**Product brief: 100 mL laboratory media bottle**

**Who and why**
- Laboratories that mix, sterilise, store and pour small batches want one reusable bottle for all four jobs.
- Complaints about bottles of this kind: drips down the outside, lost liners, and lids that seal or vent unreliably.

**Capacity and size**
- 100 mL, with at least 20 mL of air above it.
- Marks every 10 mL from 20 to 80 mL, true to 3 mL.
- Fits a storage-box cell 65 mm square and 115 mm high, closed.
- Empty mass 200 g at most. Stands on a 10° slope.

**Must fit**
- GL45 ware to DIN 168-1: single start, right-hand, 4 mm pitch.
- Neck thread 44.3–45.0 mm major, 41.6–42.3 mm minor; mouth bore 30 ±0.3 mm.
- Cap thread 45.15–45.55 mm major, 42.45–42.85 mm minor.

**Use**
- Steam at 121 °C; it must vent while the closure is still held on. Often set down hot on a cold bench.
- Freezer storage at −20 °C.
- No leak at 0.3 bar. This is a test, not a pressure rating.
- Opens in three turns or fewer, with 2 N m at most, in wet gloves. Survives closing at 3.4 N m.
- No drip runs down the outside after pouring.
- Withstands 70% ethanol and dilute bleach. Contents touch no metal or adhesive.
- Anything that wears is replaced by hand, without tools, with a force under 200 N.

**Business**
- 300,000 a year.
- Factory cost €2.50 complete. Every loose part and handling step counts against it.

**Maker**
- A laboratory-ware firm with plastics moulding, machining, machine and lamp glassworking, annealing and decorating; suppliers for rubber, film, metalwork, tooling and packaging.

**Design reasoning**

**What the bottle has to survive**

Four cases set the design: 121 °C steam followed by a cold bench, a 3.4 N m closing twist, a leak test at 0.3 bar, and a freezer. The leak test pushes on the closure with only 0.03 MPa × π × 15² = 21 N. Heat and the fit between plastic and glass are harder.

**1. Borosilicate glass for the vessel**

A sudden 100 K surface chill stresses glass by EαΔT/(1−ν). Soda-lime gives 70,000 × 9×10⁻⁶ × 100 / 0.78 = 81 MPa. Borosilicate 3.3 gives 64,000 × 3.3×10⁻⁶ × 100 / 0.8 = 26 MPa. Soda-lime is cheaper, but a hot bottle on a wet bench would be likely to crack.

**2. A round body, 57.15 mm across**

- At the full 65 mm the inside would be 58 mm across, and 10 mL would be only 3.8 mm of height. The chosen 50.15 mm inside gives 5.1 mm, which is easier to read.
- A 50 mm body would be narrower than its own 54.4 mm cap, so bottles standing together would rub caps.
- The wall is 3.5 mm. Adding 1.5 mm outside would put 20 g on the 33 mm of straight wall alone. With heel and shoulder thickened too, the bottle would pass 200 g.
- The base is pushed up 4 mm. The bottle stands on 50 stipples on a 21.2 mm radius, so a slightly uneven base does not rock on its centre.

**3. A plug and a land, moulded in one with the cap**

A separate soft liner is a common seal. It costs a second part and a feeding step, and it gets lost in the wash. The €2.50 aim decides against it: the cap is one piece of polypropylene (PP) with two seals.

- **Plug.** A thin sleeve hangs into the bore. Its crest is 30.5 mm across in a 30 mm bore, a squeeze of 0.25 mm a side. Scatter of bore and plug takes up to 0.2 mm of that. The wall is 0.4 mm at the tip, so it bends inward.
- **Land.** A ridge 0.4 mm wide, on a 17.5 mm radius, meets the flat of the rim. It is the stop and the second seal.

At 3.4 N m, with friction as low as 0.15, the thread pulls with 3,400 / (21.75 × 0.18 + 17.5 × 0.15) = 520 N. On the land's 44 mm² that is about 12 MPa, under half of PP's yield of roughly 30 MPa at room temperature.

**4. One turn must vent it, 2.5 turns must free it**

The plug's tip is 3.1 mm below the rim and one turn lifts the cap 4 mm. Thread play can swallow about 1 mm of that. The 1.5 mm mouth rounding still leaves a gap: in the smallest bore, with the plug grown 0.22 mm a side in steam, √(1.08² + 1.4²) − 1.5 = 0.27 mm. A plug reaching 5 mm down would still be 2 mm below the rim, under the rounding, and shut.

Seated threads overlap by 10 mm, which is 2.5 turns. The lead angle is 1.7°, well under the friction angle, so the cap stays where it is set.

**5. A snapped-on ring to cut off drips**

Water wets glass and follows a glass lip round to the outside. A sharp glass edge would cut the drop but chip. Water wets PP poorly, so a separate PP ring carries the edge.

- Its top rises 0.3 mm from the rim to the edge, so the last drop runs back in.
- Fitted, it is 40.6 mm across. GL45 cap crests, 42.45 mm at least, pass with 0.9 mm a side.
- Glue is ruled out by the contents and by hand replacement. A bead, 0.5 mm a side smaller than the 38 mm glass lip, catches under it.
- In steam the ring grows 18.75 × 1.45×10⁻⁴ × 101 = 0.27 mm a side, leaving 0.23 mm of catch before scatter and creep.

**6. A scale that needs no cutting**

The ticks are round ridges 0.2 mm high, formed in the mould. White enamel, to be printed on them and fired, isn't in the model yet. Cut lines would notch the glass. Long ticks mark 20, 40, 60 and 80 mL. The 20 mL tick stands 17.9 mm up. At 18.5 mm, the bottle would hold about 1.3 mL more than each mark reads, over a third of the 3 mL allowed.

**Making 300,000 a year**

- **Bottle:** blown in a split mould, then annealed. Lampworking from tube needs no such moulds but takes too much labour at this volume. Blowing asks for rounded inside corners and gentle changes of wall. The 50 mm bead under the thread lets the hot bottle be carried without touching the rim.
- **Cap:** injection moulded, gated in the middle of the top. The centre core draws first, leaving room for the plug to bend inward off its 0.2 mm undercut. The threaded core then unscrews while the ribs hold the cap, so the thread runs up to the ceiling.
- **Pouring ring:** injection moulded, parted under the pouring edge and at the bead's crest, so nothing has to be stripped off the steel. The gate is underneath, against the glass seat.
- **Bought in:** no finished parts; glass, PP, colour and enamel come as raw stock.

**Putting it together**

1. Wash and dry the bottle; inspect the lip.
2. Press the ring on, flare upward, until it snaps.
3. Run the cap on with a torque-limited chuck.
4. Leak-test samples and pack.

**Check against the brief**

- **Capacity:** met. About 135 mL to the brim leaves 35 mL of air.
- **Marks within 3 mL:** to be tested. As drawn, the bottle holds about 0.1 mL more than each mark reads; wall scatter adds to that.
- **Box cell:** met, 57.35 mm over the ridges and 101.6 mm high.
- **Mass:** met, 170 g (270 g with 100 mL of water).
- **10° slope:** met. With the centre of mass near 50 mm when empty, it tips at atan(21.2/50) = 23°.
- **GL45 fit:** to be tested with gauges. Pitch and bore are as asked, but both threads are drawn plain at 45 mm; the moulds form them at 44.7 mm on the neck and 45.3 mm in the cap.
- **Steam venting:** met. The gap is 0.27 mm in the smallest bore, and still above 0.2 mm if the plug is also 0.05 mm a side large.
- **Hot onto a cold bench:** to be tested; 26 MPa leaves worn glass little to spare.
- **Freezer:** missed for a full bottle. Fill to 75 mL at most, so that the ice, about 82 mL, stays below the shoulder's curve. A full bottle may crack, so the instructions for use must give the 75 mL limit; whether the buyer accepts it is still to be asked. In a wide bore the cold plug loses its squeeze and the land alone seals.
- **0.3 bar leak:** to be tested.
- **Turns:** met, 2.5.
- **Opening torque:** to be tested. About 1.45 N m is expected after closing at 2.4 N m, but plug drag in the tightest bore may reach 2 N m, with no margin. After closing at 3.4 N m, the same ratio gives 2.05 N m, over the limit. The plug must be made more flexible, and the buyer asked which closing torque the 2 N m follows.
- **3.4 N m closing:** to be tested. The sum above covers the land, not the thread or the skirt.
- **Wet gloves:** 40 ribs; to be tested.
- **Drips:** to be tested.
- **Ethanol, bleach, no metal or adhesive:** met with glass and PP.
- **Hand replacement:** to be tested. Estimated push is 100 N with the ring warmed to 60 °C, and 150 N in the tightest pair. Cold, it may pass 200 N, so users must warm the ring. A smaller bead would push on more easily but lose its catch in steam, so the buyer must be asked before the ring's mould is cut: is warming the ring first acceptable?
- **Cost:** not costed; parts and assembly must be priced before release. The moulded-in seals serve it, while the ring adds a part and a pressing step.

Two weak spots remain at the ring. In the loosest pair its catch in steam falls to 0.03 mm, and creep of the ring, which stays stretched on the lip, can take that too. The limits on lip and ring must be narrowed, and the catch left after repeated steaming measured. A fine crevice also stays behind it, so it must be peeled off for a thorough wash; whether bare fingers can pull its bead back over the lip is still to be tested.

design.py (build123d, millimetres) builds the pieces and their assembly, and ends with product, the parts list, where each made piece names the folder of its shop programs. Its other words: bodies: what moves as one, the first standing still; joins: how the copies of a body hold; joints: a tree, each at 0 in the pose drawn; holds_by: the pair that keeps a setting, or hand, or load; stops: copies that meet at the end of a range; order: each copy with the way it comes from, and how far; show: about six seconds of the product at work; comes_out: pulls right out; yearly: how many are made in a year; spec: the ratings, loads, sizes and flows of such a product; lead: screwed in along its way; fills: oil, gas, sand, potting or vacuum in a vessel, not drawn; tolerances: datums, sizes and fits that matter, by piece.

FILE: design.py
"""Glass media bottle, 100 mL, with a GL45 screw cap and a pouring ring."""

from math import asin, degrees, pi

from build123d import *

INCH = 25.4
HEIGHT = 4.0 * INCH
BODY_R = 2.25 * INCH / 2

# GL45 thread to DIN 168-1, single start; neck (44.7) and cap (45.3) are both drawn plain at 45, without their play
THREAD_D, ROOT_D, PITCH = 45, 42, 4
THREAD_R, ROOT_R = THREAD_D / 2, ROOT_D / 2
THREAD_TOP, THREAD_LONG, FLANK = 92, 12, 0.8  # on the neck
TURNS = 2.5  # from seated to free

# Bottle
WALL, FLOOR, PUSH_UP = 3.5, 5, 4
ROOM_R = BODY_R - WALL
FOOT_R = 21.2  # the ring of stipples that it stands on
STIPPLES, STIPPLE_R, STIPPLE_HIGH = 50, 1.2, 0.25
HEEL_R, HEEL_Z = 24.8, 11.5
SHOULDER_Z = 54.5
CONE_R, CONE_Z = 24.5, 59
NECK_R, NECK_Z = 22.75, 66
BEAD_R, BEAD_Z = 25, 72.2
RIM_Z, BORE_R, MOUTH_ROUND = 98.8, 15, 1.5  # GL45 mouth: bore 30 +-0.3, sized by the plunger, and 24 clear under the rim
LIP_R, LIP_Z, SEAT_Z = 19, 97.4, 95.1  # the pouring ring sits between lip and seat
GROOVE, LIP_ROUND = 0.6, 0.5  # depth under the lip, with a flank of 45 degrees

# Graduation, 20 to 80 mL
TICKS, TICK_ML, FIRST_TICK_Z = 7, 10, 17.9  # where the rounded room holds 20 mL
TICK_STEP = TICK_ML * 1000 / (pi * ROOM_R**2)
TICK_Z = [FIRST_TICK_Z + i * TICK_STEP for i in range(TICKS)]
TICK_LONG, TICK_SHORT = 10.5, 5
TICK_R, SPINE_R, TICK_HIGH = 0.35, 0.3, 0.2

# Cap, from its open end
DRAFT = 0.6  # degrees
CAP_HIGH, CAP_EDGE = 25.8, 0.4
CAP_Z = HEIGHT - CAP_HIGH
BAND_R, BAND_HIGH = 27.2, 6
GRIP_R, GRIP_HIGH = 26.3, CAP_HIGH - BAND_HIGH
RIBS, RIB_R, RIB_PROUD, RIB_ROOT = 40, 1.6, 0.9, 0.6
CAP_DEEP, MOUTH_R = 23.6, 24.3  # GL45 cap
CAP_THREAD_Z = THREAD_TOP - TURNS * PITCH - CAP_Z
LAND_R, LAND_WIDE, LAND_Z = 17.5, 0.4, RIM_Z - CAP_Z  # a narrow ridge that the thread draws onto the rim: stop and second seal
SQUEEZE = 0.25  # a side, of the plug's crest in the bore; the scatter of both takes 0.2 at most
SEAL_R, SEAL_Z = BORE_R + SQUEEZE, CAP_DEEP - 3  # GL45 seal, 3 under the ceiling
PLUG_R, PLUG_WALL, PLUG_Z = SEAL_R - 0.2, 0.4, SEAL_Z - 0.7  # thin, to turn in a tight bore, and short, so that one turn vents it
PLUG_BORE_R = PLUG_R - PLUG_WALL

# Pouring ring, from its underside
RING_HIGH, RING_WALL = 4, 0.65
HUG = 0.25  # a side: its bore stays stretched on the lip by this
SNAP = 0.5  # a side: its bead is stretched over the lip by this, and still catches in steam
RING_R = LIP_R - HUG
LEAD_R = LIP_R - 0.1  # its chamfered foot starts on the lip's rounded edge
LIP_LIMIT, RING_LIMIT = 0.27, 0.13  # each way, on the diameters of the lip and of the ring's bore
EDGE_R, EDGE_Z = RING_R + 1.3, 3.6  # 40.6 across as fitted, inside the neck's thread root, so a GL45 cap's crests pass it
CREST_Z, CATCH_Z = 1.6, LIP_Z - SEAT_Z - SNAP  # snap bead: a lead-in of 11 degrees, and a catch that lies on the lip's flank

# Half sections: (radius, height), or (radius, height, rounding of that corner)
BOTTLE_OUTSIDE = [
    (0, PUSH_UP), (11, PUSH_UP, 15), (FOOT_R - 2, STIPPLE_HIGH, 5),  # pushed-up base
    (HEEL_R, STIPPLE_HIGH, 4), (BODY_R, HEEL_Z, 35),  # heel, its curve ending below the first tick
    (BODY_R, SHOULDER_Z, 11), (CONE_R, CONE_Z, 4), (NECK_R, NECK_Z, 15),  # shoulder and neck
    (NECK_R, BEAD_Z - 2.5, 0.6), (BEAD_R, BEAD_Z - 1, 1.5), (BEAD_R, BEAD_Z + 1, 2), (ROOT_R, BEAD_Z + 3.5, 1.5),  # transfer bead
    (ROOT_R, THREAD_TOP - THREAD_LONG - FLANK, 0.6), (THREAD_R, THREAD_TOP - THREAD_LONG),
    (THREAD_R, THREAD_TOP), (ROOT_R, THREAD_TOP + FLANK, 0.6),  # GL45 thread
    (ROOT_R, SEAT_Z, LIP_ROUND), (LIP_R - GROOVE, SEAT_Z, LIP_ROUND), (LIP_R - GROOVE, LIP_Z - GROOVE, LIP_ROUND),  # seat and groove
    (LIP_R, LIP_Z, LIP_ROUND), (LIP_R, RIM_Z, LIP_ROUND), (0, RIM_Z),  # lip
]
BOTTLE_INSIDE = [
    (0, PUSH_UP + FLOOR), (12, PUSH_UP + FLOOR, 20), (ROOM_R - WALL, FLOOR - 2, 3), (ROOM_R, HEEL_Z + 5, 25),  # floor
    (ROOM_R, SHOULDER_Z - 1.5, 8), (CONE_R - WALL, CONE_Z - 1.5, 7), (NECK_R - WALL, NECK_Z, 20), (NECK_R - WALL, BEAD_Z - 1, 10),
    (BORE_R, BEAD_Z + 8, 15), (BORE_R, RIM_Z, MOUTH_ROUND),  # bore and rounded mouth
    (LAND_R, RIM_Z), (LAND_R, RIM_Z + 1), (0, RIM_Z + 1),
]
CAP_INSIDE = [
    (0, 0), (MOUTH_R, 0), (MOUTH_R - 0.3, CAP_THREAD_Z - 2, 1),  # lead-in
    (THREAD_R, CAP_THREAD_Z), (THREAD_R, CAP_DEEP, 1),  # GL45 thread, up to the ceiling so that its core unscrews
    (LAND_R + 2 * LAND_WIDE, CAP_DEEP, 0.5), (LAND_R + LAND_WIDE / 2, LAND_Z),
    (LAND_R - LAND_WIDE / 2, LAND_Z), (LAND_R - 2 * LAND_WIDE, CAP_DEEP, 0.5),  # land
    (PLUG_R, CAP_DEEP, 0.4), (PLUG_R, SEAL_Z + 0.8, 1), (SEAL_R, SEAL_Z + 0.1), (SEAL_R, SEAL_Z - 0.1),  # plug
    (PLUG_R, PLUG_Z), (PLUG_BORE_R, PLUG_Z), (PLUG_BORE_R - 0.05, CAP_DEEP, 0.5), (0, CAP_DEEP),
]
RING_SECTION = [
    (RING_R, 0.3), (LEAD_R, 0), (RING_R + RING_WALL, 0), (RING_R + RING_WALL + 0.03, EDGE_Z - 0.7, 1),  # chamfered foot and skirt
    (EDGE_R, EDGE_Z), (EDGE_R - 0.02, RING_HIGH), (EDGE_R - 0.4, RING_HIGH),  # pouring edge
    (RING_R + 0.02, RIM_Z - SEAT_Z), (RING_R, CATCH_Z + SNAP - HUG),
    (LIP_R - SNAP, CATCH_Z), (LIP_R - SNAP, CREST_Z),  # snap bead
]


def turned(section):
    """The solid of a half section about Z."""
    with BuildPart() as solid:
        with BuildSketch(Plane.XZ) as sketch:
            Polygon(*[corner[:2] for corner in section], align=None)
            for r, z, rounding in (corner for corner in section if len(corner) == 3):
                fillet(sketch.vertices().sort_by_distance((r, z, 0))[0], rounding)
        revolve(axis=Axis.Z)
    return solid.part


def graduation():
    """The ticks and their spine, as round ridges on the front wall."""
    ridge_r = BODY_R + TICK_HIGH - TICK_R
    with BuildPart() as lines:
        with BuildSketch(Plane.XY.offset(FIRST_TICK_Z - TICK_R)), Locations((0, -ridge_r)):
            Circle(SPINE_R)
        extrude(amount=TICK_Z[-1] - FIRST_TICK_Z + 2 * TICK_R)
        for i, z in enumerate(TICK_Z):
            with BuildSketch(Plane.YZ), Locations((-ridge_r, z)):
                Circle(TICK_R)
            revolve(axis=Axis.Z, revolution_arc=degrees(asin((TICK_SHORT if i % 2 else TICK_LONG) / BODY_R)))
    return lines.part


def make_bottle():
    with BuildPart() as bottle:
        add(turned(BOTTLE_OUTSIDE))
        add(turned(BOTTLE_INSIDE), mode=Mode.SUBTRACT)
        add(graduation())
        with Locations((0, 0, STIPPLE_R)), PolarLocations(FOOT_R, STIPPLES):
            Sphere(STIPPLE_R, rotation=(0, 90, 0))
    return bottle.part


def make_cap():
    with BuildPart() as cap:
        with BuildSketch():
            Circle(BAND_R)
        extrude(amount=BAND_HIGH, taper=DRAFT)
        fillet(cap.edges().group_by(Axis.Z)[-1], CAP_EDGE)
        with BuildSketch(Plane.XY.offset(BAND_HIGH)) as grip:
            Circle(GRIP_R - RIB_PROUD)
            with PolarLocations(GRIP_R - RIB_R, RIBS):
                Circle(RIB_R)
            fillet(grip.vertices().group_by(SortBy.DISTANCE)[0], RIB_ROOT)
        extrude(amount=GRIP_HIGH, taper=DRAFT)
        fillet(cap.edges().group_by(Axis.Z)[-1], CAP_EDGE)
        add(turned(CAP_INSIDE), mode=Mode.SUBTRACT)
    return cap.part


def make_pouring_ring():
    return turned(RING_SECTION)


if __name__ == "__main__":
    assembly = Compound(children=[
        Location((0, 0, 0)) * make_bottle(),  # Bottle-1
        Location((0, 0, SEAT_Z)) * make_pouring_ring(),  # Pouring ring-1
        Location((0, 0, CAP_Z)) * make_cap(),  # Cap-1
    ])

NECK_THREAD = {"male": True, "d": THREAD_D, "pitch": PITCH, "from": [0, 0, THREAD_TOP], "to": [0, 0, THREAD_TOP - THREAD_LONG]}
CAP_THREAD = {"male": False, "d": THREAD_D, "pitch": PITCH, "from": [0, 0, CAP_THREAD_Z], "to": [0, 0, CAP_DEEP]}
BLUE = "#0a0a8c plastic"
VENTED, FREE_OF_THREAD = 360, TURNS * 360
CAP_ON_GLASS = ["Cap-1", "Bottle-1"]
TWIST = {"joint": "cap", "grip": "Cap-1", "at": [GRIP_R, 0, HEIGHT - GRIP_HIGH / 2], "hold": "Bottle-1", "by": [CAP_ON_GLASS],
         "source": "seated: packaging torque chart; plug: worked"}
BREAKAWAY = [[0, 1450], [20, 800], [70, 800], [90, 900], [140, 650], [175, 20]]  # land off the rim, plug drags, plug out of the bore
CARRY = {"grip": "Bottle-1", "at": [BODY_R, 0, (HEEL_Z + SHOULDER_Z) / 2], "by": ["weight"], "source": "worked"}

product = {
    "name": "Glass media bottle, 100 mL, GL45",
    "yearly": 300000,
    "pieces": {
        "Bottle": {"folder": "bottle", "material": "borosilicate glass 3.3", "finish": "clear", "threads": [NECK_THREAD]},
        "Pouring ring": {"folder": "pouring_ring", "material": "PP medical", "finish": BLUE},
        "Cap": {"folder": "cap", "material": "PP medical", "finish": BLUE, "threads": [CAP_THREAD]},
    },
    "bodies": {"bottle": ["Bottle-1", "Pouring ring-1"], "cap": ["Cap-1"]},
    "joins": [["Pouring ring-1", "Bottle-1", "snap"]],
    "joints": [{"name": "cap", "type": "screw", "on": "bottle", "moves": "cap", "at": [0, 0, RIM_Z], "axis": [0, 0, 1],
                "pitch": PITCH, "range": [0, FREE_OF_THREAD], "comes_out": True, "holds_by": CAP_ON_GLASS}],  # self-locking thread and plug
    "stops": [{"joint": "cap", "at": 0, "between": CAP_ON_GLASS}],
    "order": [
        {"put": ["Bottle-1"]},
        {"put": ["Pouring ring-1"], "from": [0, 0, 1], "travel": 10},
        {"put": ["Cap-1"], "from": [0, 0, 1], "travel": 30, "lead": PITCH, "at": [0, 0, RIM_Z]},
    ],
    "show": [{"move": {"cap": FREE_OF_THREAD}, "seconds": 3}, {"move": {"cap": 0}, "seconds": 3}],
    "tolerances": {"Bottle": {"features": [{"at": [LIP_R, 0, (LIP_Z + RIM_Z) / 2], "size": [-LIP_LIMIT, LIP_LIMIT]}]},
                   "Pouring ring": {"features": [{"at": [RING_R, 0, EDGE_Z - 0.7], "size": [-RING_LIMIT, RING_LIMIT]}]}},
    "fills": [{"in": "Bottle-1", "of": "water", "litres": 0.1}],
    "spec": {
        "size": [2 * BODY_R, 2 * BODY_R, HEIGHT],
        "grams": 270,  # with 100 mL of water
        "mates": [["Bottle-1", "GL45 neck"], ["Cap-1", "GL45 cap"]],
        "wetted": ["Bottle-1", "Cap-1", "Pouring ring-1"],
        "meets": ["water", "ethanol", "bleach", "autoclave"],
        "range_c": [-40, 140],  # the upper end only for sterilising, with the cap loosened
        "loads": [{"joint": "cap", "newton_metres": 3.4}],
        # 0.3 bar is a leak test, no rating; the vent goes on from "out" through the play of the thread
        "flows": [{"of": "water", "bar": 0.3, "in": [0, 0, NECK_Z], "out": [THREAD_R - 0.6, 0, SEAT_Z],
                   "open": {"cap": VENTED}, "shut": {"cap": 0}}],
        "acts": [
            {"act": "lift", "mate": "bench", **CARRY, "curve": [[0, 0], [1, 2.7], [50, 2.7]]},
            {"act": "screw cap open", **TWIST, "from": 0, "to": FREE_OF_THREAD, "curve": [*BREAKAWAY, [FREE_OF_THREAD, 20]]},
            # Taking the cap away (mm) and pouring (degrees of tilt) are free moves of the hand, with no joint
            {"act": "take the cap away", "mate": "GL45 neck", "grip": "Cap-1", "at": TWIST["at"], "hold": "Bottle-1", "by": ["weight"],
             "curve": [[0, 0.15], [25, 0.15]], "source": "worked"},
            {"act": "pour", "mate": "beaker", **CARRY, "curve": [[0, 2.5], [60, 2.5], [120, 1.5]]},
            {"act": "screw cap close", **TWIST, "from": FREE_OF_THREAD, "to": 0,
             "curve": [[FREE_OF_THREAD, 20], [175, 20], [140, 650], [90, 900], [70, 800], [20, 800], [0, 2400]]},
            {"act": "loosen cap for the autoclave", **TWIST, "from": 0, "to": VENTED, "curve": [*BREAKAWAY, [VENTED, 20]]},
        ],
    },
}
